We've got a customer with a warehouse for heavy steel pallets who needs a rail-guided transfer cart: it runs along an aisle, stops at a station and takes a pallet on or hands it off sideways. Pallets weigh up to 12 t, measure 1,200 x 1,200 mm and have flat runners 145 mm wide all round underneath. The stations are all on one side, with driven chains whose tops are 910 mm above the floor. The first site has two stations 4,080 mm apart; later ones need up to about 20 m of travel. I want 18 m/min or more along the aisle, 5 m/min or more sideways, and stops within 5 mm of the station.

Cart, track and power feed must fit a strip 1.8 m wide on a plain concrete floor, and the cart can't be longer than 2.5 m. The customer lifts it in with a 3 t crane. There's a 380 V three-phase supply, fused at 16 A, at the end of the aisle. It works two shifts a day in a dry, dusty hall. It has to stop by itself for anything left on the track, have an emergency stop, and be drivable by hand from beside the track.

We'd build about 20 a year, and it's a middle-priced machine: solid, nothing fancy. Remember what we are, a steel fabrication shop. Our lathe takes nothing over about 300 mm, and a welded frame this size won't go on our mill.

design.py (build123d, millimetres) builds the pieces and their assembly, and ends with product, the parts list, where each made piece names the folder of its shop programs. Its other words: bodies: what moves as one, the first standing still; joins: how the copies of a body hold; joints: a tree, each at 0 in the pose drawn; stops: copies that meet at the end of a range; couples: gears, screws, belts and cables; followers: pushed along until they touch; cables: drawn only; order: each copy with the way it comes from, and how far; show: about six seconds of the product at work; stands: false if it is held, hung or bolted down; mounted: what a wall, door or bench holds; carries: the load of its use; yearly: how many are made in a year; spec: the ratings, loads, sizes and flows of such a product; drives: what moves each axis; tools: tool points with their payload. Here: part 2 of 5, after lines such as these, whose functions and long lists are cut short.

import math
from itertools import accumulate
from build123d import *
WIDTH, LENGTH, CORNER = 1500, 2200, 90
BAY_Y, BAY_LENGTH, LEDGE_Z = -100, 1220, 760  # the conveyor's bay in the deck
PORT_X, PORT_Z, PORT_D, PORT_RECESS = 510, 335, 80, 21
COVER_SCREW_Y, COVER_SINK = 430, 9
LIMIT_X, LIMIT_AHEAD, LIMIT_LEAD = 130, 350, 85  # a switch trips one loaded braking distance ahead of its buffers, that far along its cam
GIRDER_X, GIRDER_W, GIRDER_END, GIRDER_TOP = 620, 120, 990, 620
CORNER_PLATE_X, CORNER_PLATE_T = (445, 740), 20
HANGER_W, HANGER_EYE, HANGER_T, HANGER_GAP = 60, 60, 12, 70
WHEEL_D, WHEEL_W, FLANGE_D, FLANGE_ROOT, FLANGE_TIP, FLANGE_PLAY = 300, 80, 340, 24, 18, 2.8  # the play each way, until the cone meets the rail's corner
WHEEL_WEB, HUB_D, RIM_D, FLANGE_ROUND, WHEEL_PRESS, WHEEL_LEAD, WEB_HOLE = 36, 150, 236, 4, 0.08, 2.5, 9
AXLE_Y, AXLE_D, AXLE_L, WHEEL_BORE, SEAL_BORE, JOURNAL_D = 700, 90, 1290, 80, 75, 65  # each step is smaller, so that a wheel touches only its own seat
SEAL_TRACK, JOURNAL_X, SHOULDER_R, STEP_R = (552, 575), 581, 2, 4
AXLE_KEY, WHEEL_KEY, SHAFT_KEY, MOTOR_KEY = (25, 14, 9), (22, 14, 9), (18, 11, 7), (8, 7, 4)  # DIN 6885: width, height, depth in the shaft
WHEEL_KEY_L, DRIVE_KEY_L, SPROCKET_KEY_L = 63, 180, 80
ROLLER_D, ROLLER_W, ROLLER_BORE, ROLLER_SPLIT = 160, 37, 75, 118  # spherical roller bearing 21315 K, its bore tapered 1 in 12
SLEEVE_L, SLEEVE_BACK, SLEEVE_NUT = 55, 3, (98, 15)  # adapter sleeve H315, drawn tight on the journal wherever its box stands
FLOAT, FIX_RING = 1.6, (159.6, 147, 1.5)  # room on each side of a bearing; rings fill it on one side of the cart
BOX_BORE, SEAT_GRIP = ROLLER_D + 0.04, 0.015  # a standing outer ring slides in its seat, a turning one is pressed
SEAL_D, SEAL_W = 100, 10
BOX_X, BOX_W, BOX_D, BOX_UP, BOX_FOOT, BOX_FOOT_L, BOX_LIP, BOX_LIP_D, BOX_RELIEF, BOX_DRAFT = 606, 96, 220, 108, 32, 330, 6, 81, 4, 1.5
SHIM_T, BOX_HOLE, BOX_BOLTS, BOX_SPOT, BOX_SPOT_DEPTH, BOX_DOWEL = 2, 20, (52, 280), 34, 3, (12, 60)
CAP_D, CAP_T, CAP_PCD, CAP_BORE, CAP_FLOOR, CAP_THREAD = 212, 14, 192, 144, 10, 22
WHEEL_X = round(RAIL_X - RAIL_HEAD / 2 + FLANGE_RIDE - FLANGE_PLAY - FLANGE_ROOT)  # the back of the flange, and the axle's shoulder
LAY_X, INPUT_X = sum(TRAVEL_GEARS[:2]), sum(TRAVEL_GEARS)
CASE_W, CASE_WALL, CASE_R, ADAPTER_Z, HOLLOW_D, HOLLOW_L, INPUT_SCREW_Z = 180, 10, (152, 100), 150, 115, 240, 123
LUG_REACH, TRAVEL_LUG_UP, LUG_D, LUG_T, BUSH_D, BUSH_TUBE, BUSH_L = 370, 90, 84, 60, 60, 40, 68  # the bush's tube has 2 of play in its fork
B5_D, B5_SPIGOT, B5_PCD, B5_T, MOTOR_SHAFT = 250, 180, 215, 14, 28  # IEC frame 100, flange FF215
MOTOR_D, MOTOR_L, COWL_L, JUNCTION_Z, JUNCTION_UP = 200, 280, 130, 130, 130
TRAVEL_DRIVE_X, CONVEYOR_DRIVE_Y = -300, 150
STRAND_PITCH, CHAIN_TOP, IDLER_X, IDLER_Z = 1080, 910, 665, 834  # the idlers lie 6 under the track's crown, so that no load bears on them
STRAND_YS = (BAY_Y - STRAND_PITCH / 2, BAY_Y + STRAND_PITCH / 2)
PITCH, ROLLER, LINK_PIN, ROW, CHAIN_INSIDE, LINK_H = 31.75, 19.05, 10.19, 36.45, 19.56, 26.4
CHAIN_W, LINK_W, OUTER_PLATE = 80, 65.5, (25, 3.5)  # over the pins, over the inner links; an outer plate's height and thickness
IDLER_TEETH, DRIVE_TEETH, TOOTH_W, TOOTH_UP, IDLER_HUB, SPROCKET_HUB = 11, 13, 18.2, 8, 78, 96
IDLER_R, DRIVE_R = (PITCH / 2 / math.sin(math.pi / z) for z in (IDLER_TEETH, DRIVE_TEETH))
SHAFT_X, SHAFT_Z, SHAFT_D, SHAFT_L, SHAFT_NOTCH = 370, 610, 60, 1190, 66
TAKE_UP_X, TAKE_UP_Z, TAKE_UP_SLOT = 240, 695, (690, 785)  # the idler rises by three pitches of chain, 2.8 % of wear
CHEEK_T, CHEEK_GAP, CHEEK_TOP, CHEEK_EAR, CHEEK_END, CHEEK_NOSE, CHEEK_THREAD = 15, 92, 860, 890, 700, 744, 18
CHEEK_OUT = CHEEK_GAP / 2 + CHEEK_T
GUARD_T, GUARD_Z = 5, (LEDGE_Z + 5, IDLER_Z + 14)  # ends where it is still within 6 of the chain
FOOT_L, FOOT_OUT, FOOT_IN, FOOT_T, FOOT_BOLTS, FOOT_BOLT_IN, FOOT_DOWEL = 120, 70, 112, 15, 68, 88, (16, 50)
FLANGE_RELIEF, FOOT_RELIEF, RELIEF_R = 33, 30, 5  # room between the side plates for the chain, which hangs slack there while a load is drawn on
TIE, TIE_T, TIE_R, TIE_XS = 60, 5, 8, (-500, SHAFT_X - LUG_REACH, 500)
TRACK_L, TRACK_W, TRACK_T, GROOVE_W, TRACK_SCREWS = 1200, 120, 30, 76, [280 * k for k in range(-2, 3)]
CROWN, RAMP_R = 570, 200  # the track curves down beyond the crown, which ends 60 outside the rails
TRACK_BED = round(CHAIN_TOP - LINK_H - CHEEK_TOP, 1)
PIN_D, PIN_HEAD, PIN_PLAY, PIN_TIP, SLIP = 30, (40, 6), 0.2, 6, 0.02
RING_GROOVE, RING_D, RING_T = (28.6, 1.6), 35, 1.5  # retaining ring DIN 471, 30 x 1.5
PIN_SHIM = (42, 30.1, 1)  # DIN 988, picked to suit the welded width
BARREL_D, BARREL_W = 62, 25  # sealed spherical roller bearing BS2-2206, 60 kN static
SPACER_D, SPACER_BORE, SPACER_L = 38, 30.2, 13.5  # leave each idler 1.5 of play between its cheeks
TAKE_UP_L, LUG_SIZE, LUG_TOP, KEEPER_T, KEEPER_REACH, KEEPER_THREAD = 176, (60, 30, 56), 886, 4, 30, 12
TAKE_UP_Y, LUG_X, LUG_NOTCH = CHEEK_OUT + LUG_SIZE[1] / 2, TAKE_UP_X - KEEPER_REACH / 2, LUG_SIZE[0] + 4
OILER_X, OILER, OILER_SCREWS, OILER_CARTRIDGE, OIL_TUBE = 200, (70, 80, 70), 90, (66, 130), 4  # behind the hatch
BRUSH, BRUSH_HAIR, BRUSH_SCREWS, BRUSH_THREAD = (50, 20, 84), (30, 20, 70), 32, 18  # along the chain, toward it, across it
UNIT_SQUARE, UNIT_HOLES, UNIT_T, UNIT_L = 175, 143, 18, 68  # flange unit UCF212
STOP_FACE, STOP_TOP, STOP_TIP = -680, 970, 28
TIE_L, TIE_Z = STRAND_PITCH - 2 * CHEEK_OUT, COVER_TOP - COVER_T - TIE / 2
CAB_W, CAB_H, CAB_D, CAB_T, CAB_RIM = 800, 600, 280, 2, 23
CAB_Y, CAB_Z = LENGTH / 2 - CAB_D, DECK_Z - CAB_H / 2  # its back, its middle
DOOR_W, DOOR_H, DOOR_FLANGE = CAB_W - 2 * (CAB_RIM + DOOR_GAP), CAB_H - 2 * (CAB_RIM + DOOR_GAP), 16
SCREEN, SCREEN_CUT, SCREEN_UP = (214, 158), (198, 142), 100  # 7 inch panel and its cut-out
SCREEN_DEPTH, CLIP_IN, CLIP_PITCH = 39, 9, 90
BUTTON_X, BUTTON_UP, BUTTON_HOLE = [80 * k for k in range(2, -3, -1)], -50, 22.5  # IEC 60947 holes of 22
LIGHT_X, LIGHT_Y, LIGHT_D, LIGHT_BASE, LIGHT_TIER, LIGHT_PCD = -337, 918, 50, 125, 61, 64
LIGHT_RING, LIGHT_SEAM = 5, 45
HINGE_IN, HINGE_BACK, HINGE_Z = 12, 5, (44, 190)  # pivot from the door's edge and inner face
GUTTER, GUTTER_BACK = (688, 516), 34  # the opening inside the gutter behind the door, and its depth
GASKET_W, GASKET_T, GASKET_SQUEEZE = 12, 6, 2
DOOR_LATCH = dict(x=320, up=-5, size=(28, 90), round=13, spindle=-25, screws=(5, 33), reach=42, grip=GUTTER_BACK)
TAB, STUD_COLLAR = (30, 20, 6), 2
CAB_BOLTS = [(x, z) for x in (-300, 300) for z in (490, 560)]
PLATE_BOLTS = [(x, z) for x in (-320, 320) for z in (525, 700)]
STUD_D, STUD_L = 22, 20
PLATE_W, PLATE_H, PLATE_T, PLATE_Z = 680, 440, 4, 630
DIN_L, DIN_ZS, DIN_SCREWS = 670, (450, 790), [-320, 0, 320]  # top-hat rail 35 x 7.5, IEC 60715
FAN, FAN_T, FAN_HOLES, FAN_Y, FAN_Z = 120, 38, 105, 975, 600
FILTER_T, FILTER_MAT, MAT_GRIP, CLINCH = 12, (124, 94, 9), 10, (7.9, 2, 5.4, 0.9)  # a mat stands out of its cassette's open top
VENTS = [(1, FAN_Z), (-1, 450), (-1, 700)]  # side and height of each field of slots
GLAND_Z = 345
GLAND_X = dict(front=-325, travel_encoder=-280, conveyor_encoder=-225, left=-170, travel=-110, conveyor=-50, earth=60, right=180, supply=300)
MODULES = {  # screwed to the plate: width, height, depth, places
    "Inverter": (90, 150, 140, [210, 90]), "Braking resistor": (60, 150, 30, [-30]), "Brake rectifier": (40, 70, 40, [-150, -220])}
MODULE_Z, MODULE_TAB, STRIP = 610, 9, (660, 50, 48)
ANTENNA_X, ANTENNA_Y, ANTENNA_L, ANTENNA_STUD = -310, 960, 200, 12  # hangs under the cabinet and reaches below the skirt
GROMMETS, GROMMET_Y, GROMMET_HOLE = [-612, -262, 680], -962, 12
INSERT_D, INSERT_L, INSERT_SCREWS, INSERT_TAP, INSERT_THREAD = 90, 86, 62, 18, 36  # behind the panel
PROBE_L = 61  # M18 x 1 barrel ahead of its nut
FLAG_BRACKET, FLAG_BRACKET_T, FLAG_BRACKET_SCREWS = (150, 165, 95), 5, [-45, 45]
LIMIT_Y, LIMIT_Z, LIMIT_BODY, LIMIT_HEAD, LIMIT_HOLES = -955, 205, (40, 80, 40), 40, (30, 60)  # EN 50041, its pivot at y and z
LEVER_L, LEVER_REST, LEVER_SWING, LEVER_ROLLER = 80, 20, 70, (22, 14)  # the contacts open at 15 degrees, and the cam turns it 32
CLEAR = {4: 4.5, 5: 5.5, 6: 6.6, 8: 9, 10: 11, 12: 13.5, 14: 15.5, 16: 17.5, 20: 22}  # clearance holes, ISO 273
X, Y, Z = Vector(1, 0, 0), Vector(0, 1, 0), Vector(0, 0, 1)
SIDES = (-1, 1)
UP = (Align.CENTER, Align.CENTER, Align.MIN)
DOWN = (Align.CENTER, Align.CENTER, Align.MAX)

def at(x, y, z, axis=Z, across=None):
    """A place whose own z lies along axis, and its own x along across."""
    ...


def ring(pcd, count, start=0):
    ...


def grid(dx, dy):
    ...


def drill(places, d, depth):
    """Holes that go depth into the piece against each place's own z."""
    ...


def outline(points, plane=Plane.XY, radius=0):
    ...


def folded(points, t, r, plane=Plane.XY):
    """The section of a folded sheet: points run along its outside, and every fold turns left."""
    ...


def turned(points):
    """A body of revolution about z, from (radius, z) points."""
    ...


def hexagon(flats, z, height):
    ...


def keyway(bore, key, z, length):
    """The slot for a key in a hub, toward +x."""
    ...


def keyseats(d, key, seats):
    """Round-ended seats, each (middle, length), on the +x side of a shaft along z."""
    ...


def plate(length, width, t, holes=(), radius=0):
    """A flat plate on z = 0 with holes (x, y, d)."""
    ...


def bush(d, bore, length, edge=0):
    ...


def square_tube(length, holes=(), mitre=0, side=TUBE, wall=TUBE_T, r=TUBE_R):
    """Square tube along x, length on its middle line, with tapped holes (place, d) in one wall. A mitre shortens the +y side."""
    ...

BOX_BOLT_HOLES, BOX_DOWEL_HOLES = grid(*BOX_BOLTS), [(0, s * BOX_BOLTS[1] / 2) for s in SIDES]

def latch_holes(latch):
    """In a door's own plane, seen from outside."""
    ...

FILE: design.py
def make_hinge_hook():
    """The fixed half of a concealed weld-on hinge; the door's heel meets its arm at a quarter turn."""
    back = -HINGE_BACK
    with BuildPart() as part:
        extrude(outline([(-32, back), (-17, back), (-17, 17), (back, 17), (back, 0), (4, 0), (4, 22), (-22, 22), (-22, 0), (-32, 0)]), 10, both=True)
        Cylinder(4.6, 20)
        Hole(2.48)
    return part.part


def make_hinge_leaf():
    with BuildPart() as part:
        with BuildSketch():
            Circle(HINGE_BACK)
            with Locations((0, -HINGE_BACK)):
                Rectangle(12, 3, align=(Align.MIN, Align.MIN))
            Circle(2.55, mode=Mode.SUBTRACT)
        extrude(amount=20, both=True)
        Box(13, 13, 20.4, mode=Mode.SUBTRACT)
    return part.part


def make_hinge_pin():
    with BuildPart() as part:
        turned([(0, -20), (2, -20), (2.5, -19.5), (2.5, 20), (4.5, 20), (4.5, 22), (0, 22)])
    return part.part


def latch_body(latch):
    """The escutcheon, on the door's outer face, with its flush lever's pocket and the barrel for its spindle."""
    width, length = latch["size"]
    with BuildPart() as part:
        with BuildSketch():
            RectangleRounded(width, length, latch["round"])
        extrude(amount=7)
        chamfer(part.edges().group_by(Axis.Z)[-1], 1.5)
        with BuildSketch(Plane.XY.offset(7)):
            SlotOverall(length - 22, 16, rotation=90)
        extrude(amount=-1, mode=Mode.SUBTRACT)
        with Locations((0, latch["spindle"], 0)):
            Cylinder(9, latch["grip"], align=DOWN)
        drill([at(0, latch["spindle"], 7)], 12.1, 7 + latch["grip"])
        drill([at(0, latch["spindle"], 7)], 15, 3)
        drill([at(0, y, 0, -Z) for y in latch["screws"]], 4, 5.8)
    return part.part


def latch_spindle(latch):
    grip = latch["grip"]
    with BuildPart() as part:
        turned([(0, 7), (7.4, 7), (7.4, 4.05), (6, 4.05), (6, -grip - 0.1), (0, -grip - 0.1)])
        with Locations((0, 0, -grip)):
            Box(8, 8, 3, align=DOWN)
        with Locations((0, 0, 7)):
            Box(2, 9, 2, align=DOWN, mode=Mode.SUBTRACT)
        drill([at(0, 0, -grip - 3, -Z)], 5, 9.5)
    return part.part


def latch_cam(latch):
    """The tongue is cranked, to pass behind a painted frame, and the ramp round its edge draws the door in."""
    with BuildPart() as part:
        with BuildSketch(Plane.XY.offset(-3)):
            with Locations((latch["reach"] / 2 - 4.5, 0)):
                SlotOverall(latch["reach"] + 9, 18)
        extrude(amount=2.5)
        face = part.faces().sort_by(Axis.Z)[-1]
        chamfer(face.edges(), 6, GASKET_SQUEEZE, reference=face)
        Cylinder(9, 3, align=DOWN)
        Box(8.1, 8.1, 3, align=DOWN, mode=Mode.SUBTRACT)
    return part.part


def make_eye_bolt():
    with BuildPart() as part:  # DIN 580 M20
        turned([(0, -30), (9, -30), (10, -29), (10, 0), (20, 0), (20, 6), (12, 14), (0, 14)])
        with Locations(at(0, 0, 37, Y)):
            Torus(28, 7)
    return part.part


# ================================================================ wheelsets
def wheel_profile():
    tread, tip = WHEEL_D / 2, FLANGE_D / 2
    return [(tip, 0), (tip, FLANGE_TIP), (tread, FLANGE_ROOT), (tread, WHEEL_W)]


def wheel_dishes():
    """The two cast recesses between hub and rim."""
    deep = (WHEEL_W - WHEEL_WEB) / 2
    for face, way in ((0, 1), (WHEEL_W, -1)):
        points = [(HUB_D / 2 - 3, face - way * 12), (RIM_D / 2 + 3, face - way * 12), (RIM_D / 2 - 5, face + way * deep), (HUB_D / 2 + 5, face + way * deep)]
        revolve(outline(points, Plane.XZ, 6), Axis.Z, mode=Mode.SUBTRACT)


WEB_HOLES, PULLER_TAPS = ring((HUB_D + RIM_D) / 2, 6), ring((HUB_D + RIM_D) / 2, 3, 30)


def make_wheel():
    bore = (WHEEL_BORE - WHEEL_PRESS) / 2
    with BuildPart() as part:
        with BuildSketch(Plane.XZ) as section:
            Polygon((bore, WHEEL_LEAD), (bore + WHEEL_LEAD, 0), *wheel_profile(), (bore + WHEEL_LEAD, WHEEL_W), (bore, WHEEL_W - WHEEL_LEAD), align=None)
            fillet(section.vertices().filter_by_position(Axis.Y, FLANGE_TIP - 1, FLANGE_ROOT + 1), FLANGE_ROUND)
        revolve(axis=Axis.Z)
        wheel_dishes()
        drill([at(x, y, WHEEL_W) for x, y in WEB_HOLES], WEB_HOLE, WHEEL_W)  # hold it down on the mill
        drill([at(x, y, WHEEL_W) for x, y in PULLER_TAPS], 16, WHEEL_W)  # M16, for the puller's bolts
        keyway(WHEEL_BORE, WHEEL_KEY, 0, WHEEL_W)
    return part.part


def axle_section():
    """Half of the axle's length: body, shoulder, wheel seat, seal track and journal, in radius and z."""
    body, seat, track, journal = (d / 2 for d in (AXLE_D, WHEEL_BORE, SEAL_BORE, JOURNAL_D))
    with BuildSketch(mode=Mode.PRIVATE) as sketch:
        Polygon((0, 0), (body, 0), (body, WHEEL_X), (seat, WHEEL_X), (seat, WHEEL_X + WHEEL_W - 1), (track, SEAL_TRACK[0]), (track, SEAL_TRACK[1]), (journal, JOURNAL_X),
                (journal, AXLE_L / 2 - 1), (journal - 1, AXLE_L / 2), (0, AXLE_L / 2), align=None)
        fillet(sketch.vertices().sort_by_distance((seat, WHEEL_X))[0], SHOULDER_R)
        fillet([v for v in sketch.vertices() if round(v.Y) in (SEAL_TRACK[0], JOURNAL_X)], STEP_R)
    return sketch.sketch


WHEEL_SEATS, DRIVE_SEATS = [(s * (WHEEL_X + WHEEL_W / 2), WHEEL_KEY_L) for s in SIDES], [(TRAVEL_DRIVE_X, DRIVE_KEY_L)]


def axle(seats):
    with BuildPart() as part:
        revolve(Plane.XZ * axle_section(), Axis.Z)
        mirror(about=Plane.XY)
        keyseats(WHEEL_BORE, WHEEL_KEY, WHEEL_SEATS)
        keyseats(AXLE_D, AXLE_KEY, seats)
    return part.part


def make_drive_axle():
    return axle(DRIVE_SEATS)


def make_idle_axle():
    return axle([])


def key(size, length, ends=SlotOverall):
    with BuildPart() as part:
        with BuildSketch():
            ends(length, size[0])
        extrude(amount=size[1])
    return part.part


def taper(z):
    """The radius of an axle bearing's bore, z outward from its middle."""
    return ROLLER_BORE / 2 + (ROLLER_W / 2 - z) / 24


def make_axle_inner_ring():
    half = ROLLER_W / 2
    with BuildPart() as part:
        turned([(taper(-half), -half), (ROLLER_SPLIT / 2, -half), (ROLLER_SPLIT / 2, half), (taper(half), half)])
    return part.part


def make_adapter_sleeve():
    back, half = -ROLLER_W / 2 - SLEEVE_BACK, ROLLER_W / 2
    with BuildPart() as part:
        turned([(JOURNAL_D / 2, back), (taper(back), back), (taper(half), half), (taper(half), back + SLEEVE_L), (JOURNAL_D / 2, back + SLEEVE_L)])
        Box(ROLLER_BORE, 3, 2 * SLEEVE_L, align=(Align.MIN, Align.CENTER, Align.CENTER), mode=Mode.SUBTRACT)
    return part.part


def make_sleeve_nut():
    """With its tab washer."""
    d, high = SLEEVE_NUT
    with BuildPart() as part:
        add(bush(d, ROLLER_BORE, high, 1))
        with PolarLocations(d / 2, 4):
            Box(8, 10, high, align=UP, mode=Mode.SUBTRACT)
    return part.part


def box_sketch(stock=0):
    """The axle box seen along its bore, the foot toward +y."""
    under, half = BOX_UP - BOX_FOOT, BOX_FOOT_L / 2
    with BuildSketch(mode=Mode.PRIVATE) as sketch:
        with BuildLine():
            Polyline((BOX_D / 2, 0), (BOX_D / 2, under), (half, under), (half, BOX_UP + stock), (-half, BOX_UP + stock), (-half, under), (-BOX_D / 2, under), (-BOX_D / 2, 0))
            CenterArc((0, 0), BOX_D / 2, 180, 180)
        make_face()
        fillet([v for v in sketch.vertices() if abs(v.Y - under) < 1], 12)
    return sketch.sketch


BOX_SEAT = -ROLLER_W / 2 - FLOAT


def make_axle_box():
    face = BOX_W / 2
    steps = [(BOX_BORE, face - 1, BOX_SEAT), (CAP_BORE, BOX_SEAT, BOX_SEAT - BOX_RELIEF), (SEAL_D, BOX_SEAT - BOX_RELIEF, BOX_LIP - face), (BOX_LIP_D, BOX_LIP - face, -face)]
    with BuildPart() as part:
        extrude(box_sketch(3), face, both=True, taper=BOX_DRAFT)
        split(bisect_by=Plane((0, BOX_UP, 0), X, -Y))
        revolve(outline([(0, face), (BOX_BORE / 2 + 1, face), *[(d / 2, z) for d, *ends in steps for z in ends], (0, -face)], Plane.XZ), Axis.Z, mode=Mode.SUBTRACT)
        drill([at(x, y, face) for x, y in ring(CAP_PCD, 4)], 10, CAP_THREAD)
        drill([at(x, BOX_UP, z, Y) for z, x in BOX_BOLT_HOLES], BOX_HOLE, BOX_FOOT)
        drill([at(x, BOX_UP - BOX_FOOT + BOX_SPOT_DEPTH, z, Y) for z, x in BOX_BOLT_HOLES], BOX_SPOT, 10)
        drill([at(x, BOX_UP, z, Y) for z, x in BOX_DOWEL_HOLES], BOX_DOWEL[0], BOX_FOOT + 1)
    return part.part


CAP_SPIGOT = (BOX_W - ROLLER_W) / 2 - FLOAT


def cap_profile():
    spigot = ROLLER_D / 2 - 0.05
    return [(CAP_BORE / 2, CAP_T - CAP_FLOOR), (CAP_BORE / 2, -CAP_SPIGOT), (spigot - 1, -CAP_SPIGOT), (spigot, 1 - CAP_SPIGOT), (spigot, 0), (CAP_D / 2, 0), (CAP_D / 2, CAP_T - 1), (CAP_D / 2 - 1, CAP_T)]


def make_box_cap():
    with BuildPart() as part:
        turned([(0, CAP_T - CAP_FLOOR), *cap_profile(), (0, CAP_T)])
        drill([at(x, y, CAP_T) for x, y in ring(CAP_PCD, 4)], CLEAR[10], CAP_T)  # a key passes under the sill to the lowest
        drill([at(0, 0, CAP_T)], 8, CAP_FLOOR)
    return part.part


def make_locating_ring():
    return bush(*FIX_RING)


def make_lip_seal():
    """As sold: its lip is narrower than the axle, and its rim wider than the seat."""
    r, big = SEAL_BORE / 2 - 0.4, SEAL_D / 2 + 0.15
    with BuildPart() as part:
        turned([(r + 2, 0), (big, 0), (big, SEAL_W), (big - 3, SEAL_W), (big - 3, 3), (r + 4, 3), (r + 4, SEAL_W - 2), (r, SEAL_W - 2), (r, SEAL_W - 4)])
    return part.part


def make_grease_nipple():
    with BuildPart() as part:
        turned([(0, -8), (4, -8), (4, 1), (0, 1)])
        hexagon(9, 0, 13)
        with Locations(at(0, 0, 8, -Y)):  # points down, where a grease gun reaches it under the skirt
            Cylinder(2.4, 13, align=UP)
        with Locations(at(0, -13, 8, -Y)):
            Cone(3.2, 2.2, 4, align=UP)
    return part.part


# ================================================================ reducer and motor, bought; z runs from the reducer toward the motor
def case_sketch(inset):
    big, small = (r - inset for r in CASE_R)
    lean = math.asin((big - small) / INPUT_X)
    dx, dy = math.sin(lean), math.cos(lean)
    with BuildSketch(mode=Mode.PRIVATE) as sketch:
        Circle(big)
        with Locations((INPUT_X, 0)):
            Circle(small)
        Polygon((big * dx, -big * dy), (INPUT_X + small * dx, -small * dy), (INPUT_X + small * dx, small * dy), (big * dx, big * dy), align=None)
    return sketch.sketch


CASE_INSIDE = CASE_W / 2 - 2 * CASE_WALL
TRAVEL_LUG, CONVEYOR_LUG = (LUG_REACH, TRAVEL_LUG_UP), (LUG_REACH, SHAFT_Z + HANGER_EYE + TIE / 2 - TIE_Z)


def reducer_case(lug):
    half = CASE_W / 2
    with BuildPart() as part:
        extrude(case_sketch(0), half, both=True)
        with BuildSketch():
            SlotCenterPoint(((INPUT_X + lug[0]) / 2, lug[1] / 2), lug, LUG_D)
        extrude(amount=LUG_T / 2, both=True)
        Cylinder(80, CASE_W + 20)
        with Locations((INPUT_X, 0, half)):
            Cylinder(65, ADAPTER_Z - half, align=UP)
        with Locations((INPUT_X, 0, ADAPTER_Z)):
            Cylinder(B5_D / 2, 18, align=DOWN)
        extrude(case_sketch(CASE_WALL), CASE_INSIDE, both=True, mode=Mode.SUBTRACT)
        Cylinder(HOLLOW_D / 2 + 0.03, HOLLOW_L, mode=Mode.SUBTRACT)
        drill([at(LAY_X, 0, half - 5)], 25.06, CASE_W - 10)
        drill([at(INPUT_X, 0, ADAPTER_Z)], B5_SPIGOT + 0.04, 5)
        drill([at(INPUT_X, 0, ADAPTER_Z)], 50.06, ADAPTER_Z)
        drill([at(INPUT_X + x, y, ADAPTER_Z) for x, y in ring(B5_PCD, 4, 45)], 12, 18)
        drill([at(*lug, LUG_T / 2)], BUSH_D, LUG_T)
        drill([at(INPUT_X + 65, 0, INPUT_SCREW_Z, X), at(INPUT_X, -65, INPUT_SCREW_Z, -Y)], 10, 45)
    return part.part


HOLLOW_TAP = at(-HOLLOW_D / 2, 0, HOLLOW_L / 2 - 10, -X)


def reducer_output(gears, bore, size):
    """The hollow shaft, whose set screw keeps the reducer in its place."""
    with BuildPart() as part:
        Cylinder(HOLLOW_D / 2, HOLLOW_L)
        with Locations((0, 0, 0.2 - CASE_INSIDE)):
            Cylinder(gears[0] - 0.2, CASE_INSIDE, align=UP)
        Hole(bore / 2 + 0.02)
        keyway(bore, size, -HOLLOW_L, 2 * HOLLOW_L)
        drill([HOLLOW_TAP], 8, HOLLOW_D / 2)
    return part.part


def reducer_layshaft(gears):
    end, shoulder = CASE_W / 2 - 5.2, 0.2 - CASE_INSIDE
    with BuildPart() as part:
        turned([(0, -end), (12.5, -end), (12.5, shoulder), (gears[1], shoulder), (gears[1], 15), (gears[2] - 0.2, 15), (gears[2] - 0.2, 45), (12.5, 45), (12.5, end), (0, end)])
    return part.part


INPUT_TAP = at(0, -25, INPUT_SCREW_Z, -Y)


def reducer_input(gears):
    with BuildPart() as part:
        turned([(0, 13), (gears[3], 13), (gears[3], CASE_INSIDE + 1), (25, CASE_INSIDE + 1), (25, ADAPTER_Z - 6), (0, ADAPTER_Z - 6)])
        drill([at(0, 0, ADAPTER_Z)], MOTOR_SHAFT + 0.02, 62)
        drill([INPUT_TAP], 6, 25)
        keyway(MOTOR_SHAFT, MOTOR_KEY, ADAPTER_Z - 62, 62)
    return part.part


def make_motor_stator():
    r = MOTOR_D / 2
    with BuildPart() as part:
        turned([(0, -4), (B5_SPIGOT / 2, -4), (B5_SPIGOT / 2, 0), (B5_D / 2, 0), (B5_D / 2, B5_T), (70, B5_T), (70, 45), (r - 16, 55), (r - 16, MOTOR_L), (0, MOTOR_L)])
        with BuildSketch(Plane.XY.offset(MOTOR_L)):  # four pads carry the cowl, and the cooling air leaves between them
            with PolarLocations(0, 2, 45, 180):
                Rectangle(MOTOR_D, 20)
            Circle(r - 2, mode=Mode.INTERSECT)
        extrude(amount=-15)
        with BuildSketch(Plane.XY.offset(65)):
            with PolarLocations(r - 11, 24):
                Rectangle(14, 3)
        extrude(amount=MOTOR_L - 80)
        with Locations((JUNCTION_UP - 10, 0, JUNCTION_Z)):
            Box(80, 104, 104)
        with Locations(at(JUNCTION_UP, -52, JUNCTION_Z, -Y)):
            Cylinder(13, 20, align=UP)
        drill([at(0, 0, MOTOR_L - 30)], 99, MOTOR_L - 70)
        Hole(15.03)
        drill([at(x, y, B5_T) for x, y in ring(B5_PCD, 4, 45)], 14.5, B5_T)
    return part.part


def make_motor_rotor():
    r, end = MOTOR_SHAFT / 2, MOTOR_L + COWL_L
    with BuildPart() as part:
        turned([(0, -60), (r - 1, -60), (r, -59), (r, -4), (15, -4), (15, 40.2), (20, 40.2), (20, 75), (49, 75), (49, MOTOR_L - 65), (20, MOTOR_L - 65), (20, MOTOR_L - 30.2), (15, MOTOR_L - 30.2), (15, end - 10), (6, end - 10), (6, end + 35), (0, end + 35)])
        with Locations((r, 0, -32)):
            Box(2 * (MOTOR_KEY[1] - MOTOR_KEY[2]), MOTOR_KEY[0], 50)
    return part.part


def make_brake_disc():
    with BuildPart() as part:
        turned([(15, 0.3), (62, 0.3), (62, 10.3), (24, 10.3), (24, 22), (15, 22)])
    return part.part


def make_brake_plate():
    with BuildPart() as part:
        with BuildSketch():
            Circle(82)
            Circle(30, mode=Mode.SUBTRACT)
            with Locations(*ring(145, 3)):
                Circle(6, mode=Mode.SUBTRACT)
        extrude(amount=10)
    return part.part


def make_brake_coil():
    with BuildPart() as part:
        turned([(30, 21), (40, 21), (40, 48), (60, 48), (60, 21), (82, 21), (82, 62), (30, 62)])
        with Locations(*ring(145, 3)):
            Cylinder(6, 21, align=UP)
    return part.part


def make_motor_fan():
    with BuildPart() as part:
        turned([(15, 0), (85, 0), (85, 3), (24, 3), (24, 32), (15, 32)])
        with PolarLocations(54, 9):
            Box(61, 3, 30, align=UP)
    return part.part


def make_fan_cowl():
    r = MOTOR_D / 2
    with BuildPart() as part:
        turned([(r - 2, -15), (r, -15), (r, COWL_L - 15), (r - 15, COWL_L), (8, COWL_L), (8, COWL_L - 2), (r - 16, COWL_L - 2), (r - 2, COWL_L - 16)])
        with Locations((0, 0, COWL_L)):
            with PolarLocations(58, 20):
                Box(48, 8, 6, mode=Mode.SUBTRACT)
    return part.part


def make_encoder():
    with BuildPart() as part:
        Cylinder(29, 45, align=UP)
        with Locations(at(25, 0, 28, X)):
            Cylinder(7, 20, align=UP)
        drill([at(0, 0, 0, -Z)], 12.1, 37)
    return part.part


# ================================================================ conveyor; strand pieces are drawn in x and height, from the idlers' level
UNIT_TAPS = [(SHAFT_X + x, SHAFT_Z - IDLER_Z + z) for x, z in grid(UNIT_HOLES, UNIT_HOLES)]
CHEEK_EDGE_TAPS = [at(x, CHEEK_TOP - IDLER_Z, 0, Y) for x in TRACK_SCREWS]


def cheek(inner):
    """A strand's side plate. The shaft comes up into its notch; the inner one carries the shaft's bearing and the oil brush, and the load stop is in one with it."""
    low, lobe, ear = GIRDER_TOP + SHIM_T + FOOT_T, SHAFT_Z - 100, TRACK_L / 2 + 5
    end = [(CHEEK_END, low), (CHEEK_END, GUARD_Z[0]), (CHEEK_NOSE, GUARD_Z[0]), (CHEEK_NOSE, CHEEK_EAR - 30), (CHEEK_NOSE - 30, CHEEK_EAR), (ear + 20, CHEEK_EAR), (ear, CHEEK_TOP)]
    stop = [(STOP_FACE, CHEEK_EAR), (STOP_FACE, STOP_TOP), (STOP_FACE - STOP_TIP, STOP_TOP), (-CHEEK_NOSE, CHEEK_EAR + 12)]
    back = [(-x, z) for x, z in reversed(end)]
    points = [(TAKE_UP_X - 110, low), (SHAFT_X - 100, lobe), (SHAFT_X + 100, lobe), (SHAFT_X + 130, low), *end, *(back[:2] + stop + back[4:] if inner else back)]
    with BuildPart() as part:
        with BuildSketch() as sketch:
            Polygon(*[(x, z - IDLER_Z) for x, z in points], align=None)
            fillet(sketch.vertices(), 8)
            with Locations((TAKE_UP_X, sum(TAKE_UP_SLOT) / 2 - IDLER_Z)):
                SlotCenterToCenter(TAKE_UP_SLOT[1] - TAKE_UP_SLOT[0], PIN_D + 0.3, rotation=90, mode=Mode.SUBTRACT)
            with Locations((SHAFT_X, lobe - IDLER_Z)):
                SlotCenterToCenter(2 * (SHAFT_Z - lobe), SHAFT_NOTCH, rotation=90, mode=Mode.SUBTRACT)
            with Locations(*[(s * IDLER_X, 0) for s in SIDES]):
                Circle(PIN_D / 2, mode=Mode.SUBTRACT)
        extrude(amount=CHEEK_T / 2, both=True)
        drill(CHEEK_EDGE_TAPS, 6, CHEEK_THREAD)
        if inner:
            drill([at(x, z, CHEEK_T / 2) for x, z in UNIT_TAPS], 16, CHEEK_T)
            for x, z, d in BRUSH_HOLES:
                drill([at(x, z, CHEEK_T / 2)], d, CHEEK_T)
    return part.part


def make_conveyor_cheek():
    return cheek(False)


def make_stop_cheek():
    return cheek(True)


def make_nose_guard():
    return plate(CHEEK_GAP, GUARD_Z[1] - GUARD_Z[0], GUARD_T)


FOOT_HOLES = [(s * FOOT_BOLTS / 2, FOOT_BOLT_IN) for s in SIDES]


def foot(t):
    """Lies under a strand, +y toward the other strand; its slot takes the dowel that squares the conveyor. Both ends are relieved for the chain, so it fits either strand."""
    with BuildPart() as part:
        with BuildSketch():
            with Locations((0, (FOOT_IN - FOOT_OUT) / 2)):
                RectangleRounded(FOOT_L, FOOT_IN + FOOT_OUT, 5)
            with Locations(*[(s * FOOT_L / 2, 0) for s in SIDES]):
                RectangleRounded(2 * FOOT_RELIEF, CHEEK_GAP, RELIEF_R, mode=Mode.SUBTRACT)
            with Locations(*FOOT_HOLES):
                Circle(CLEAR[16] / 2, mode=Mode.SUBTRACT)
            with Locations((0, FOOT_BOLT_IN)):
                SlotCenterToCenter(4, FOOT_DOWEL[0] + 0.5, mode=Mode.SUBTRACT)
        extrude(amount=t)
    return part.part


def make_conveyor_foot():
    return foot(FOOT_T)


def make_foot_shim():
    return foot(SHIM_T)


TIE_HOLES = [(at(s * COVER_SCREW_Y, 0, TIE / 2), 4) for s in SIDES]


def make_cross_tie():
    """Joins the strands into one frame, carries the cover, and takes the slings when the conveyor is lifted."""
    return square_tube(TIE_L, TIE_HOLES, side=TIE, wall=TIE_T, r=TIE_R)


KEEPER_TAP, TAKE_UP_HOLE = (at(s * KEEPER_REACH / 2, 0, 0) for s in SIDES)


def make_take_up_lug():
    """The take-up screw hangs from its top, where a socket reaches it with every cover on."""
    with BuildPart() as part:
        Box(*LUG_SIZE, align=DOWN)
        drill([TAKE_UP_HOLE], CLEAR[12], LUG_SIZE[2])
        drill([KEEPER_TAP], 6, KEEPER_THREAD)
    return part.part


def make_take_up_keeper():
    """Drops over the take-up screw's head and keeps it from turning."""
    with BuildPart() as part:
        with BuildSketch():
            RectangleRounded(LUG_SIZE[0], LUG_SIZE[1] - 2, 4)
            with Locations((KEEPER_REACH / 2, 0)):
                RegularPolygon(HEX[12][0] / 2 + 0.2, 6, major_radius=False, mode=Mode.SUBTRACT)
            with Locations((-KEEPER_REACH / 2, 0)):
                Circle(CLEAR[6] / 2, mode=Mode.SUBTRACT)
        extrude(amount=KEEPER_T)
    return part.part


TRACK_SCREW_Y = (CHEEK_GAP + CHEEK_T) / 2
TRACK_HOLES = [(x, s * TRACK_SCREW_Y) for x in TRACK_SCREWS for s in SIDES]
RAMP_DROP = RAMP_R - math.sqrt(RAMP_R ** 2 - (TRACK_L / 2 - CROWN) ** 2)


def make_chain_track():
    """The link plates slide on its bed, between two margins that guide them and keep the oil in."""
    end = TRACK_L / 2
    with BuildPart() as part:
        with BuildSketch(Plane.XZ):
            with BuildLine():
                Line((-CROWN, TRACK_BED), (CROWN, TRACK_BED))
                for s in SIDES:
                    TangentArc((s * CROWN, TRACK_BED), (s * end, TRACK_BED - RAMP_DROP), tangent=(s, 0))
                Polyline((-end, TRACK_BED - RAMP_DROP), (-end, 0), (end, 0), (end, TRACK_BED - RAMP_DROP))
            make_face()
        extrude(amount=TRACK_W / 2, both=True)
        with Locations(*[(0, s * (TRACK_W + GROOVE_W) / 4) for s in SIDES]):
            Box(2 * CROWN, (TRACK_W - GROOVE_W) / 2, TRACK_T, align=UP)
        drill([at(x, y, TRACK_T) for x, y in TRACK_HOLES], CLEAR[6], TRACK_T)
    return part.part


IDLER_GRIP, HANGER_GRIP = (width + PIN_SHIM[2] + PIN_PLAY for width in (2 * CHEEK_OUT, HANGER_GAP + 2 * HANGER_T))


def headed_pin(grip):
    """Its head bears on z = 0, and the groove for its retaining ring begins one grip below."""
    r, (head, high), (groove, wide), tip = (PIN_D - SLIP) / 2, PIN_HEAD, RING_GROOVE, -grip - PIN_TIP
    with BuildPart() as part:
        turned([(0, high), (head / 2 - 1, high), (head / 2, high - 1), (head / 2, 0), (r, 0), (r, -grip), (groove / 2, -grip), (groove / 2, -grip - wide), (r, -grip - wide), (r, tip + 1), (r - 1, tip), (0, tip)])
    return part.part


def make_idler_pin():
    return headed_pin(IDLER_GRIP)


def make_retaining_ring():
    with BuildPart() as part:
        add(bush(RING_D, RING_GROOVE[0], RING_T))  # without its lugs
        Box(RING_D, 2, RING_T, align=(Align.MIN, Align.CENTER, Align.MIN), mode=Mode.SUBTRACT)
    return part.part


def make_take_up_pin():
    with BuildPart() as part:
        Cylinder((PIN_D - SLIP) / 2, TAKE_UP_L)
        chamfer(part.edges().filter_by(GeomType.CIRCLE), 1)
        drill([at(PIN_D / 2, 0, s * TAKE_UP_Y, X) for s in SIDES], 12, PIN_D)
    return part.part


def make_idler_spacer():
    return bush(SPACER_D, SPACER_BORE, SPACER_L, 0.5)


def sprocket_teeth(teeth, r):
    """Two rows of teeth with a roller's seat on +x."""
    for side in SIDES:
        with BuildSketch(mode=Mode.PRIVATE) as sketch:
            Circle(r + TOOTH_UP)
            with PolarLocations(r, teeth):
                Circle(ROLLER / 2 + 0.2, mode=Mode.SUBTRACT)
                Polygon((-4, -9), (11, -17), (11, 17), (-4, 9), align=None, mode=Mode.SUBTRACT)
        extrude(Plane.XY.offset(side * ROW / 2) * sketch.sketch, TOOTH_W / 2, both=True)


def make_idler_sprocket():
    with BuildPart() as part:
        sprocket_teeth(IDLER_TEETH, IDLER_R)
        Cylinder(IDLER_HUB / 2, 2 * BARREL_W + SPACER_L)
        Hole(BARREL_D / 2 - 3)
        drill([at(0, 0, s * (BARREL_W + SPACER_L / 2), Z * s) for s in SIDES], BARREL_D - SEAT_GRIP, BARREL_W)
    return part.part


def make_drive_sprocket():
    with BuildPart() as part:
        sprocket_teeth(DRIVE_TEETH, DRIVE_R)
        Cylinder(SPROCKET_HUB / 2, SPROCKET_KEY_L)
        Hole(SHAFT_D / 2 + 0.02)
        keyway(SHAFT_D, SHAFT_KEY, -SPROCKET_KEY_L / 2, SPROCKET_KEY_L)
        drill([at(SPROCKET_HUB / 2, 0, 0, X)], 8, SPROCKET_HUB / 2)
    return part.part


CHAIN_WHEELS = [(-IDLER_X, 0, IDLER_R), (IDLER_X, 0, IDLER_R), (SHAFT_X, SHAFT_Z - IDLER_Z, DRIVE_R), (TAKE_UP_X, TAKE_UP_Z - IDLER_Z, -IDLER_R)]
CHAIN_RAMPS = [(s * CROWN, CHEEK_TOP + TRACK_BED - RAMP_R - IDLER_Z, RAMP_R + LINK_H / 2) for s in SIDES]


def chain_line(out=0):
    """The runs and arcs of the chain's pitch line, or of a line that far outside it; a wheel with a negative radius presses on its back."""
    wheels = [(Vector(x, z), r + out) for x, z, r in (CHAIN_WHEELS[0], *CHAIN_RAMPS, *CHAIN_WHEELS[1:])]
    runs = []
    for (a, ra), (b, rb) in zip(wheels, wheels[1:] + wheels[:1]):
        heading = math.atan2((b - a).Y, (b - a).X) - math.asin((ra - rb) / (b - a).length)
        left = Vector(-math.sin(heading), math.cos(heading))
        runs.append(Edge.make_line(a + left * ra, b + left * rb))
    return [edge for run, after in zip(runs, runs[1:] + runs[:1]) for edge in (run, Edge.make_tangent_arc(run @ 1, run % 1, after @ 0))]


def links_on(edge):
    """On an arc the links lie as chords."""
    return edge.length / (PITCH if edge.geom_type == GeomType.LINE else 2 * edge.radius * math.asin(PITCH / 2 / edge.radius))


CHAIN_MARKS = [0, *accumulate(map(links_on, chain_line()))]
CHAIN_LINKS = 2 * round(CHAIN_MARKS[-1] / 2)

CHAIN_PINS = [edge @ ((mark - a) / (b - a)) for edge, a, b in zip(chain_line(), CHAIN_MARKS, CHAIN_MARKS[1:])
              for mark in (k * CHAIN_MARKS[-1] / CHAIN_LINKS for k in range(CHAIN_LINKS)) if a <= mark < b]


def tooth_phase(x, z, r):
    """The direction from a wheel's centre to the middle roller that it holds."""
    held = [p - Vector(x, z) for p in CHAIN_PINS if abs((p - Vector(x, z)).length - abs(r)) < 0.01]
    seat = max(held, key=lambda p: p.dot(sum(held, Vector())))
    return Vector(seat.X, 0, seat.Y).normalized()


def make_roller_chain():
    """Outer plates, pins, and two rows of rollers that have play on their pins."""
    # The plates between the outer ones lie end to end as one band
    band, rows = Face(Wire(chain_line(LINK_H / 2)), [Wire(chain_line(-LINK_H / 2))]), [Pos(Z=(s * ROW - CHAIN_INSIDE) / 2) for s in SIDES]
    room = Face(Wire(chain_line(LINK_H)), [Wire(chain_line(-LINK_H))])
    rollers = [Face(Wire.make_circle(ROLLER / 2 - 0.1, Plane(pin)), [Wire.make_circle(LINK_PIN / 2 + 0.3, Plane(pin))]) for pin in CHAIN_PINS]
    with BuildSketch() as plates:
        for a, b in zip(CHAIN_PINS[::2], CHAIN_PINS[1::2]):
            SlotCenterPoint((a + b) / 2, b, OUTER_PLATE[0])
    with BuildPart() as part:
        extrude(Pos(Z=-LINK_W / 2) * band, LINK_W, dir=Z, clean=False)
        extrude([row * room for row in rows], CHAIN_INSIDE, dir=Z, clean=False, mode=Mode.SUBTRACT)
        extrude([Pos(Z=z) * face for z in (LINK_W / 2, -LINK_W / 2 - OUTER_PLATE[1]) for face in plates.faces()], OUTER_PLATE[1], dir=Z, clean=False)
        extrude([Face(Wire.make_circle(LINK_PIN / 2, Plane(pin - Z * CHAIN_W / 2))) for pin in CHAIN_PINS], CHAIN_W, dir=Z, clean=False)
        extrude([row * roller for row in rows for roller in rollers], CHAIN_INSIDE - 0.5, dir=Z, clean=False)
    return part.part


BRUSH_RUN = chain_line()[6]  # from the station idler down to the drive sprocket, a run that the take-up doesn't move
BRUSH_WAY = Z.cross(BRUSH_RUN % 0.5)
BRUSH_AT = BRUSH_RUN @ 0.5 - BRUSH_WAY * (LINK_H / 2 + BRUSH_HAIR[1] + BRUSH[1] / 2)
BRUSH_HOLES = [(*tuple(BRUSH_AT + (BRUSH_RUN % 0.5) * (k * BRUSH_SCREWS / 2))[:2], CLEAR[6] if k else 2 * OIL_TUBE) for k in (-1, 0, 1)]
BRUSH_TAPS = [at(s * BRUSH_SCREWS / 2, 0, 0, -Z) for s in SIDES]


def make_oil_brush():
    """Stands out from the cheek on z = 0, and wipes the edges of the link plates that slide on the track."""
    with BuildPart() as part:
        Box(*BRUSH, align=UP)
        with Locations((0, BRUSH[1] / 2, CHEEK_GAP / 2)):
            Box(*BRUSH_HAIR, align=(Align.CENTER, Align.MIN, Align.CENTER))
        drill(BRUSH_TAPS, 6, BRUSH_THREAD)
        drill([at(0, 0, 0, -Z)], OIL_TUBE, 10)
    return part.part


OILER_OUTLETS = [at(s * 15, OILER[1] / 2, OILER[2] / 2, Y) for s in SIDES]


def make_chain_oiler():
    """Its back on z = 0: a pump with two outlets on top, and a cartridge that unscrews downward."""
    wide, high, deep = OILER
    with BuildPart() as part:
        add(plate(OILER_SCREWS + 20, 30, 5, [(s * OILER_SCREWS / 2, 0, CLEAR[5]) for s in SIDES], 5))
        Box(*OILER, align=UP)
        with Locations(at(0, -high / 2, deep / 2, -Y)):
            Cylinder(OILER_CARTRIDGE[0] / 2, OILER_CARTRIDGE[1], align=UP)
        fillet(part.edges().sort_by(Axis.Y)[0], 10)
        with Locations(*OILER_OUTLETS, at(-wide / 2, -25, deep / 2, -X)):
            Cylinder(6, 12, align=UP)
    return part.part


SHAFT_SEATS = [*[(y - BAY_Y, SPROCKET_KEY_L + SHAFT_KEY[0]) for y in STRAND_YS], (CONVEYOR_DRIVE_Y - BAY_Y, DRIVE_KEY_L)]


def make_conveyor_shaft():
    with BuildPart() as part:
        Cylinder(SHAFT_D / 2, SHAFT_L)
        chamfer(part.edges().filter_by(GeomType.CIRCLE), 0.5)
        keyseats(SHAFT_D, SHAFT_KEY, SHAFT_SEATS)
    return part.part


def make_flange_unit():
    with BuildPart() as part:
        with BuildSketch():
            RectangleRounded(UNIT_SQUARE, UNIT_SQUARE, 16)
            with Locations(*grid(UNIT_HOLES, UNIT_HOLES)):
                Circle(9.5, mode=Mode.SUBTRACT)
        extrude(amount=UNIT_T)
        Cylinder(70, 48, align=UP)
        Hole(42)
    return part.part


UNIT_TAP = at(-38, 0, UNIT_L - 10, -X)


def make_flange_unit_ring():
    with BuildPart() as part:
        turned([(SHAFT_D / 2, 3), (38, 3), (38, 14), (41.97, 14), (41.97, 43), (38, 43), (38, UNIT_L), (SHAFT_D / 2, UNIT_L)])
        drill([UNIT_TAP], 8, 10)
    return part.part


# ================================================================ cabinet; its sheets' origin is the middle of the back
CAB_HOLES = [*[(x, z, CLEAR[8]) for x, z in CAB_BOLTS], *[(x, GLAND_Z, 20.5) for x in GLAND_X.values()]]


def make_cabinet_shell():
    half, rim = CAB_W / 2, CAB_W / 2 - CAB_RIM
    with BuildPart() as part:
        extrude(folded([(-rim, CAB_D), (-half, CAB_D), (-half, 0), (half, 0), (half, CAB_D), (rim, CAB_D)], CAB_T, CAB_T), CAB_H / 2 - CAB_T, both=True)
        for x, z, d in CAB_HOLES:
            drill([at(x, 0, z - CAB_Z, -Y)], d, CAB_T)
        with Locations(*[at(side * half, FAN_Y - CAB_Y, z - CAB_Z, X * side, Z) for side, z in VENTS]):
            with GridLocations(0, 13, 1, 7):
                Box(100, 8, CAB_T, align=DOWN, mode=Mode.SUBTRACT)
        drill([at(side * half, FAN_Y - CAB_Y + y, z - CAB_Z + up, X * side) for side, z in VENTS for y, up in grid(FAN_HOLES, FAN_HOLES)], CLINCH[2], CAB_T)
    return part.part


def cabinet_lid():
    """Roof or floor, its outside on z = 0, with the strip of the door frame folded down at its front."""
    extrude(folded([(CAB_D, -CAB_RIM), (CAB_D, 0), (0, 0)], CAB_T, CAB_T, Plane.YZ), CAB_W / 2 - CAB_RIM - 0.3, both=True)
    Box(CAB_W, CAB_D - 2 * CAB_T, CAB_T, align=(Align.CENTER, Align.MIN, Align.MAX))


LIGHT_HOLES = [(LIGHT_X + x, LIGHT_Y + y) for x, y in ring(LIGHT_PCD, 3, 90)]


def make_cabinet_roof():
    with BuildPart() as part:
        cabinet_lid()
        drill([at(LIGHT_X, LIGHT_Y - CAB_Y, 0)], GROMMET_HOLE, CAB_T)
        drill([at(x, y - CAB_Y, 0) for x, y in LIGHT_HOLES], CLEAR[4], CAB_T)
    return part.part


def make_cabinet_floor():
    with BuildPart() as part:
        cabinet_lid()
        drill([at(-ANTENNA_X, ANTENNA_Y - CAB_Y, 0)], 10.5, CAB_T)
    return part.part


def gutter(lip, length, width):
    """One side of the frame behind the door. Its back lies on z = 0 and reaches toward -y; the lip on y = 0 stands up into the door's gasket."""
    bend, high = 2 * CAB_T, GUTTER_BACK - CAB_T - GASKET_T + GASKET_SQUEEZE
    with BuildPart() as part:
        extrude(folded([(-width, 0), (0, 0), (0, high)], CAB_T, CAB_T, Plane.YZ), lip / 2, both=True)
        with Locations((0, -bend, 0)):
            Box(length, width - bend, CAB_T, align=(Align.CENTER, Align.MAX, Align.MIN))
    return part.part


def make_long_gutter():
    return gutter(GUTTER[0], CAB_W - 2 * CAB_T, (CAB_H - GUTTER[1]) / 2 - CAB_T)


def make_short_gutter():
    return gutter(GUTTER[1], GUTTER[1] + 4 * CAB_T, (CAB_W - GUTTER[0]) / 2 - CAB_T)


def make_door_gasket():
    """As sold; the gutter's lip presses a third of it in."""
    with BuildPart() as part:
        with BuildSketch():
            Rectangle(GUTTER[0] + GASKET_W, GUTTER[1] + GASKET_W)
            Rectangle(GUTTER[0] - GASKET_W, GUTTER[1] - GASKET_W, mode=Mode.SUBTRACT)
        extrude(amount=-GASKET_T)
    return part.part


def make_cabinet_door():
    """Seen from outside, its outer face on z = 0."""
    half = DOOR_H / 2
    with BuildPart() as part:
        extrude(folded([(half, -DOOR_FLANGE), (half, 0), (-half, 0), (-half, -DOOR_FLANGE)], CAB_T, CAB_T, Plane.YZ), DOOR_W / 2, both=True)
        with Locations((0, SCREEN_UP, 0)):
            Box(*SCREEN_CUT, 2 * CAB_T, mode=Mode.SUBTRACT)
        for x, y, d in [*[(x, BUTTON_UP, BUTTON_HOLE) for x in BUTTON_X], *latch_holes(DOOR_LATCH)]:
            drill([at(x, y, 0)], d, CAB_T)
    return part.part


def make_weld_boss():
    return bush(STUD_D, 8, STUD_L)


MODULE_SCREWS = [(x, MODULE_Z + s * (h / 2 + MODULE_TAB)) for w, h, d, xs in MODULES.values() for x in xs for s in SIDES]
PLATE_TAPS = [*MODULE_SCREWS, *[(x, z) for z in DIN_ZS for x in DIN_SCREWS]]


def make_mounting_plate():
    return plate(PLATE_W, PLATE_H, PLATE_T, [*[(-x, z - PLATE_Z, CLEAR[8]) for x, z in PLATE_BOLTS], *[(-x, z - PLATE_Z, 4) for x, z in PLATE_TAPS]], 5)


def make_din_rail():
    half = [(13.5, 0), (13.5, 6.5), (17.5, 6.5), (17.5, 7.5), (12.5, 7.5), (12.5, 1)]
    with BuildPart() as part:
        extrude(outline([*half, *[(-y, z) for y, z in reversed(half)]], Plane.YZ), DIN_L / 2, both=True)
        drill([at(x, 0, 1) for x in DIN_SCREWS], CLEAR[4], 1)
    return part.part


def rail_device(width, height, depth, poles=3):
    """Switchgear that clips on a top-hat rail, whose face is z = 0: a stepped front with terminal screws on both steps."""
    half = [(15.5, -3), (height / 2, -3), (height / 2, depth - 18), (height / 2 - 16, depth - 18), (height / 2 - 16, depth)]
    foot = [(-15.5, -1), (-17.5, -1), (-17.5, 0), (17.5, 0), (17.5, -1), (15.5, -1)]
    with BuildPart() as part:
        extrude(outline([*half, *[(-y, z) for y, z in reversed(half)], *foot], Plane.YZ), width / 2, both=True)
        with Locations((0, 0, depth - 18)):
            with GridLocations(width / poles, height - 16, poles, 2):
                Cylinder(2.5, 5, align=DOWN, mode=Mode.SUBTRACT)
    return part.part


def plate_device(width, height, depth):
    """A unit with a screw tab at each end and cooling slots in its face."""
    with BuildPart() as part:
        Box(width, height + 4 * MODULE_TAB, 3, align=UP)
        Box(width, height, depth, align=UP)
        with Locations((0, -height / 5, depth)):
            with GridLocations(width / 6, 0, 5, 1):
                Box(3, height / 3, 8, mode=Mode.SUBTRACT)
        drill([at(0, s * (height / 2 + MODULE_TAB), 3) for s in SIDES], CLEAR[4], 3)
    return part.part


def make_cabinet_fan():
    with BuildPart() as part:
        with BuildSketch():
            RectangleRounded(FAN, FAN, 6)
            Circle(FAN / 2 - 2, mode=Mode.SUBTRACT)
            Circle(26)
        extrude(amount=FAN_T)
        with Locations((0, 0, FAN_T)):
            with PolarLocations(42, 4, 45):
                Box(36, 5, 3, align=DOWN)
        with Locations((0, 0, FAN_T / 2)):
            with PolarLocations(40, 5):
                Box(31, 30, 2, rotation=(40, 0, 0))
        drill([at(x, y, 0, -Z) for x, y in grid(FAN_HOLES, FAN_HOLES)], CLEAR[4], FAN_T)
    return part.part


MAT_X = FAN / 2 + MAT_GRIP - FILTER_MAT[0] / 2


def make_air_filter():
    """A cassette whose grille holds its mat against the wall's slots; the mat is drawn out toward +x, which is up."""
    with BuildPart() as part:
        add(plate(FAN, FAN, FILTER_T, [(x, y, CLEAR[4]) for x, y in grid(FAN_HOLES, FAN_HOLES)], 6))
        with Locations((MAT_X, 0)):
            Box(*FILTER_MAT, align=UP, mode=Mode.SUBTRACT)
        with GridLocations(0, 13, 1, 7):
            Box(102, 10, FILTER_T, align=UP, mode=Mode.SUBTRACT)
    return part.part


def make_clinch_nut():
    d, high, shank, deep = CLINCH
    with BuildPart() as part:
        turned([(2, -deep), (shank / 2, -deep), (shank / 2, 0), (d / 2, 0), (d / 2, high), (2, high)])
    return part.part


def make_antenna():
    with BuildPart() as part:
        turned([(0, -ANTENNA_STUD), (5, -ANTENNA_STUD), (5, 0), (11, 0), (11, 14), (5, 30), (3, ANTENNA_L), (0, ANTENNA_L)])
    return part.part


def make_earth_stud():
    with BuildPart() as part:
        turned([(0, 0), (6, 0), (6, STUD_COLLAR), (3, STUD_COLLAR), (3, 11.5), (2.5, 12), (0, 12)])
    return part.part


def make_earth_lug():
    with BuildPart() as part:
        with BuildSketch():
            Circle(6)
            Rectangle(5, 12, align=(Align.CENTER, Align.MAX))
            Circle(CLEAR[6] / 2, mode=Mode.SUBTRACT)
        extrude(amount=1)
        with Locations(at(0, -10, 3, -Y)):
            Cylinder(2.8, 9, align=UP)
    return part.part


def make_gland():
    with BuildPart() as part:
        turned([(0, -10), (10, -10), (10, 1), (11, 1), (11, 22), (8, 27), (0, 27)])
        hexagon(24, 0, 5)
        Hole(6.3)
    return part.part


SCREEN_TAPS = [at(x, y, -SCREEN_DEPTH, -Z) for x, y in grid(SCREEN_CUT[0] - 2 * CLIP_IN, CLIP_PITCH)]


def make_touch_panel():
    with BuildPart() as part:
        with BuildSketch():
            RectangleRounded(*SCREEN, 4)
        extrude(amount=6)
        chamfer(part.edges().group_by(Axis.Z)[-1], 1.5)
        Box(SCREEN_CUT[0] - 1, SCREEN_CUT[1] - 1, SCREEN_DEPTH, align=DOWN)
        drill(SCREEN_TAPS, 4, 10)
        with Locations((0, 8, 6)):
            Box(156, 90, 1.5, align=DOWN, mode=Mode.SUBTRACT)
        with Locations((0, -58, 6)):
            with GridLocations(21, 0, 8, 1):
                Box(15, 11, 1.2)
    return part.part


def make_screen_clip():
    """One of the touch panel's own brackets: screwed to its back, it presses the door from behind."""
    low = CAB_T - SCREEN_DEPTH
    with BuildPart() as part:
        extrude(outline([(0, 0), (0, low), (-2 * CLIP_IN, low), (-2 * CLIP_IN, low - 2), (2, low - 2), (2, -2), (8, -2), (8, 0)], Plane.XZ), 10, both=True)
        drill([at(-CLIP_IN, 0, low)], CLEAR[4], 2)
    return part.part


def operator(head, handle=None):
    """A 22 mm control: a threaded neck, a bezel on z = 0, and its head's profile."""
    with BuildPart() as part:
        turned([(0, -16), (11, -16), (11, 0), (14.5, 0), (14.5, 8), *head])
        if handle:
            with Locations((0, 0, 8)):
                Box(*handle, align=UP, rotation=(0, 0, -35))
    return part.part


def make_contact_block():
    with BuildPart() as part:
        Cylinder(15, 16, align=DOWN)
        with Locations((0, 0, -16)):
            Box(30, 40, 30, align=DOWN)
        drill([at(0, 0, 0)], 22, 15)
    return part.part


def make_legend_plate():
    with BuildPart() as part:
        with BuildSketch():
            with Locations((0, 10)):
                RectangleRounded(30, 50, 3)
            Circle(BUTTON_HOLE / 2, mode=Mode.SUBTRACT)
        extrude(amount=1.5)
    return part.part


def make_light_base():
    r = LIGHT_D / 2
    with BuildPart() as part:
        turned([(r - 3, 0), (38, 0), (38, 4), (r + 2, 4), (r, 10), (r, LIGHT_BASE), (0, LIGHT_BASE), (0, 30), (r - 3, 30)])
        drill([at(x, y, 4) for x, y in ring(LIGHT_PCD, 3, 90)], CLEAR[4], 4)
        with Locations((0, 0, LIGHT_SEAM)):
            add(bush(LIGHT_D + 1, LIGHT_D - 1.2, 1), mode=Mode.SUBTRACT)
        with Locations(*[(0, 0, LIGHT_BASE - 18 - 5 * k) for k in range(4)]):  # the buzzer's slots
            with PolarLocations(r, 2, 135):
                Box(8, 14, 2, mode=Mode.SUBTRACT)
    return part.part


def make_light_tier():
    r = LIGHT_D / 2
    with BuildPart() as part:
        turned([(0, 0), (r - 1, 0), (r - 1, LIGHT_RING), (r, LIGHT_RING), (r, LIGHT_TIER), (r - 2.5, LIGHT_TIER), (r - 2.5, 5), (6, 5), (6, 40), (0, 40)])
    return part.part


def make_light_cap():
    with BuildPart() as part:
        Cylinder(LIGHT_D / 2, 7, align=UP)
        fillet(part.edges().sort_by(Axis.Z)[-1], 4)
    return part.part


# ================================================================ sensors
INSERT_FACE = LENGTH / 2 - PORT_RECESS - GIRDER_END - CORNER_PLATE_T


def make_port_insert():
    with BuildPart() as part:
        turned([(9, 0), (INSERT_D / 2, 0), (INSERT_D / 2, INSERT_L), (PORT_D / 2, INSERT_L), (PORT_D / 2, INSERT_FACE), (9.5, INSERT_FACE), (9.5, INSERT_THREAD), (9, INSERT_THREAD)])
        drill([at(0, s * INSERT_SCREWS / 2, 0, -Z) for s in SIDES], 6, INSERT_TAP)
    return part.part


def make_probe():
    """A barrel sensor with its lock nut on z = 0 and an M12 socket at its tail."""
    with BuildPart() as part:
        turned([(0, -PROBE_L), (8.5, -PROBE_L), (9, 0.5 - PROBE_L), (9, 24), (6, 24), (6, 36), (0, 36)])
        hexagon(24, 0, 4)
    return part.part


LIMIT_SCREWS = [(x, y + (LIMIT_HEAD + LIMIT_BODY[1]) / 2) for x, y in grid(*LIMIT_HOLES)]
LEVER_Z = LIMIT_X - FLAG_BRACKET[0] / 2  # the roller's middle, from the switch's back


def make_limit_switch():
    """Its back on z = 0, its head round the pivot, and its body and gland toward +y."""
    wide, high, deep = LIMIT_BODY
    with BuildPart() as part:
        with BuildSketch():
            with Locations((0, high / 2)):
                RectangleRounded(wide, high + LIMIT_HEAD, 2)
        extrude(amount=deep)
        with Locations(at(0, high + LIMIT_HEAD / 2, deep / 2, Y)):
            Cylinder(10, 20, align=UP)
        drill([at(0, 0, deep)], 10.1, 25)
        drill([at(x, y, deep) for x, y in LIMIT_SCREWS], CLEAR[5], deep)
    return part.part


def make_limit_lever():
    """Shaft, arm and roller in the switch's frame; at rest it hangs toward -y and trails toward -x."""
    (d, wide), face, lean = LEVER_ROLLER, LIMIT_BODY[2], math.radians(LEVER_REST)
    tip = (-LEVER_L * math.sin(lean), -LEVER_L * math.cos(lean))
    with BuildPart() as part:
        with Locations((0, 0, face + 2)):
            Cylinder(5, 26.9, align=DOWN)
        with BuildSketch(Plane.XY.offset(face + 2)):
            SlotCenterPoint((tip[0] / 2, tip[1] / 2), tip, 14)
        extrude(amount=LEVER_Z - wide / 2 - face - 2)
        with Locations((*tip, LEVER_Z)):
            Cylinder(d / 2, wide)
    return part.part
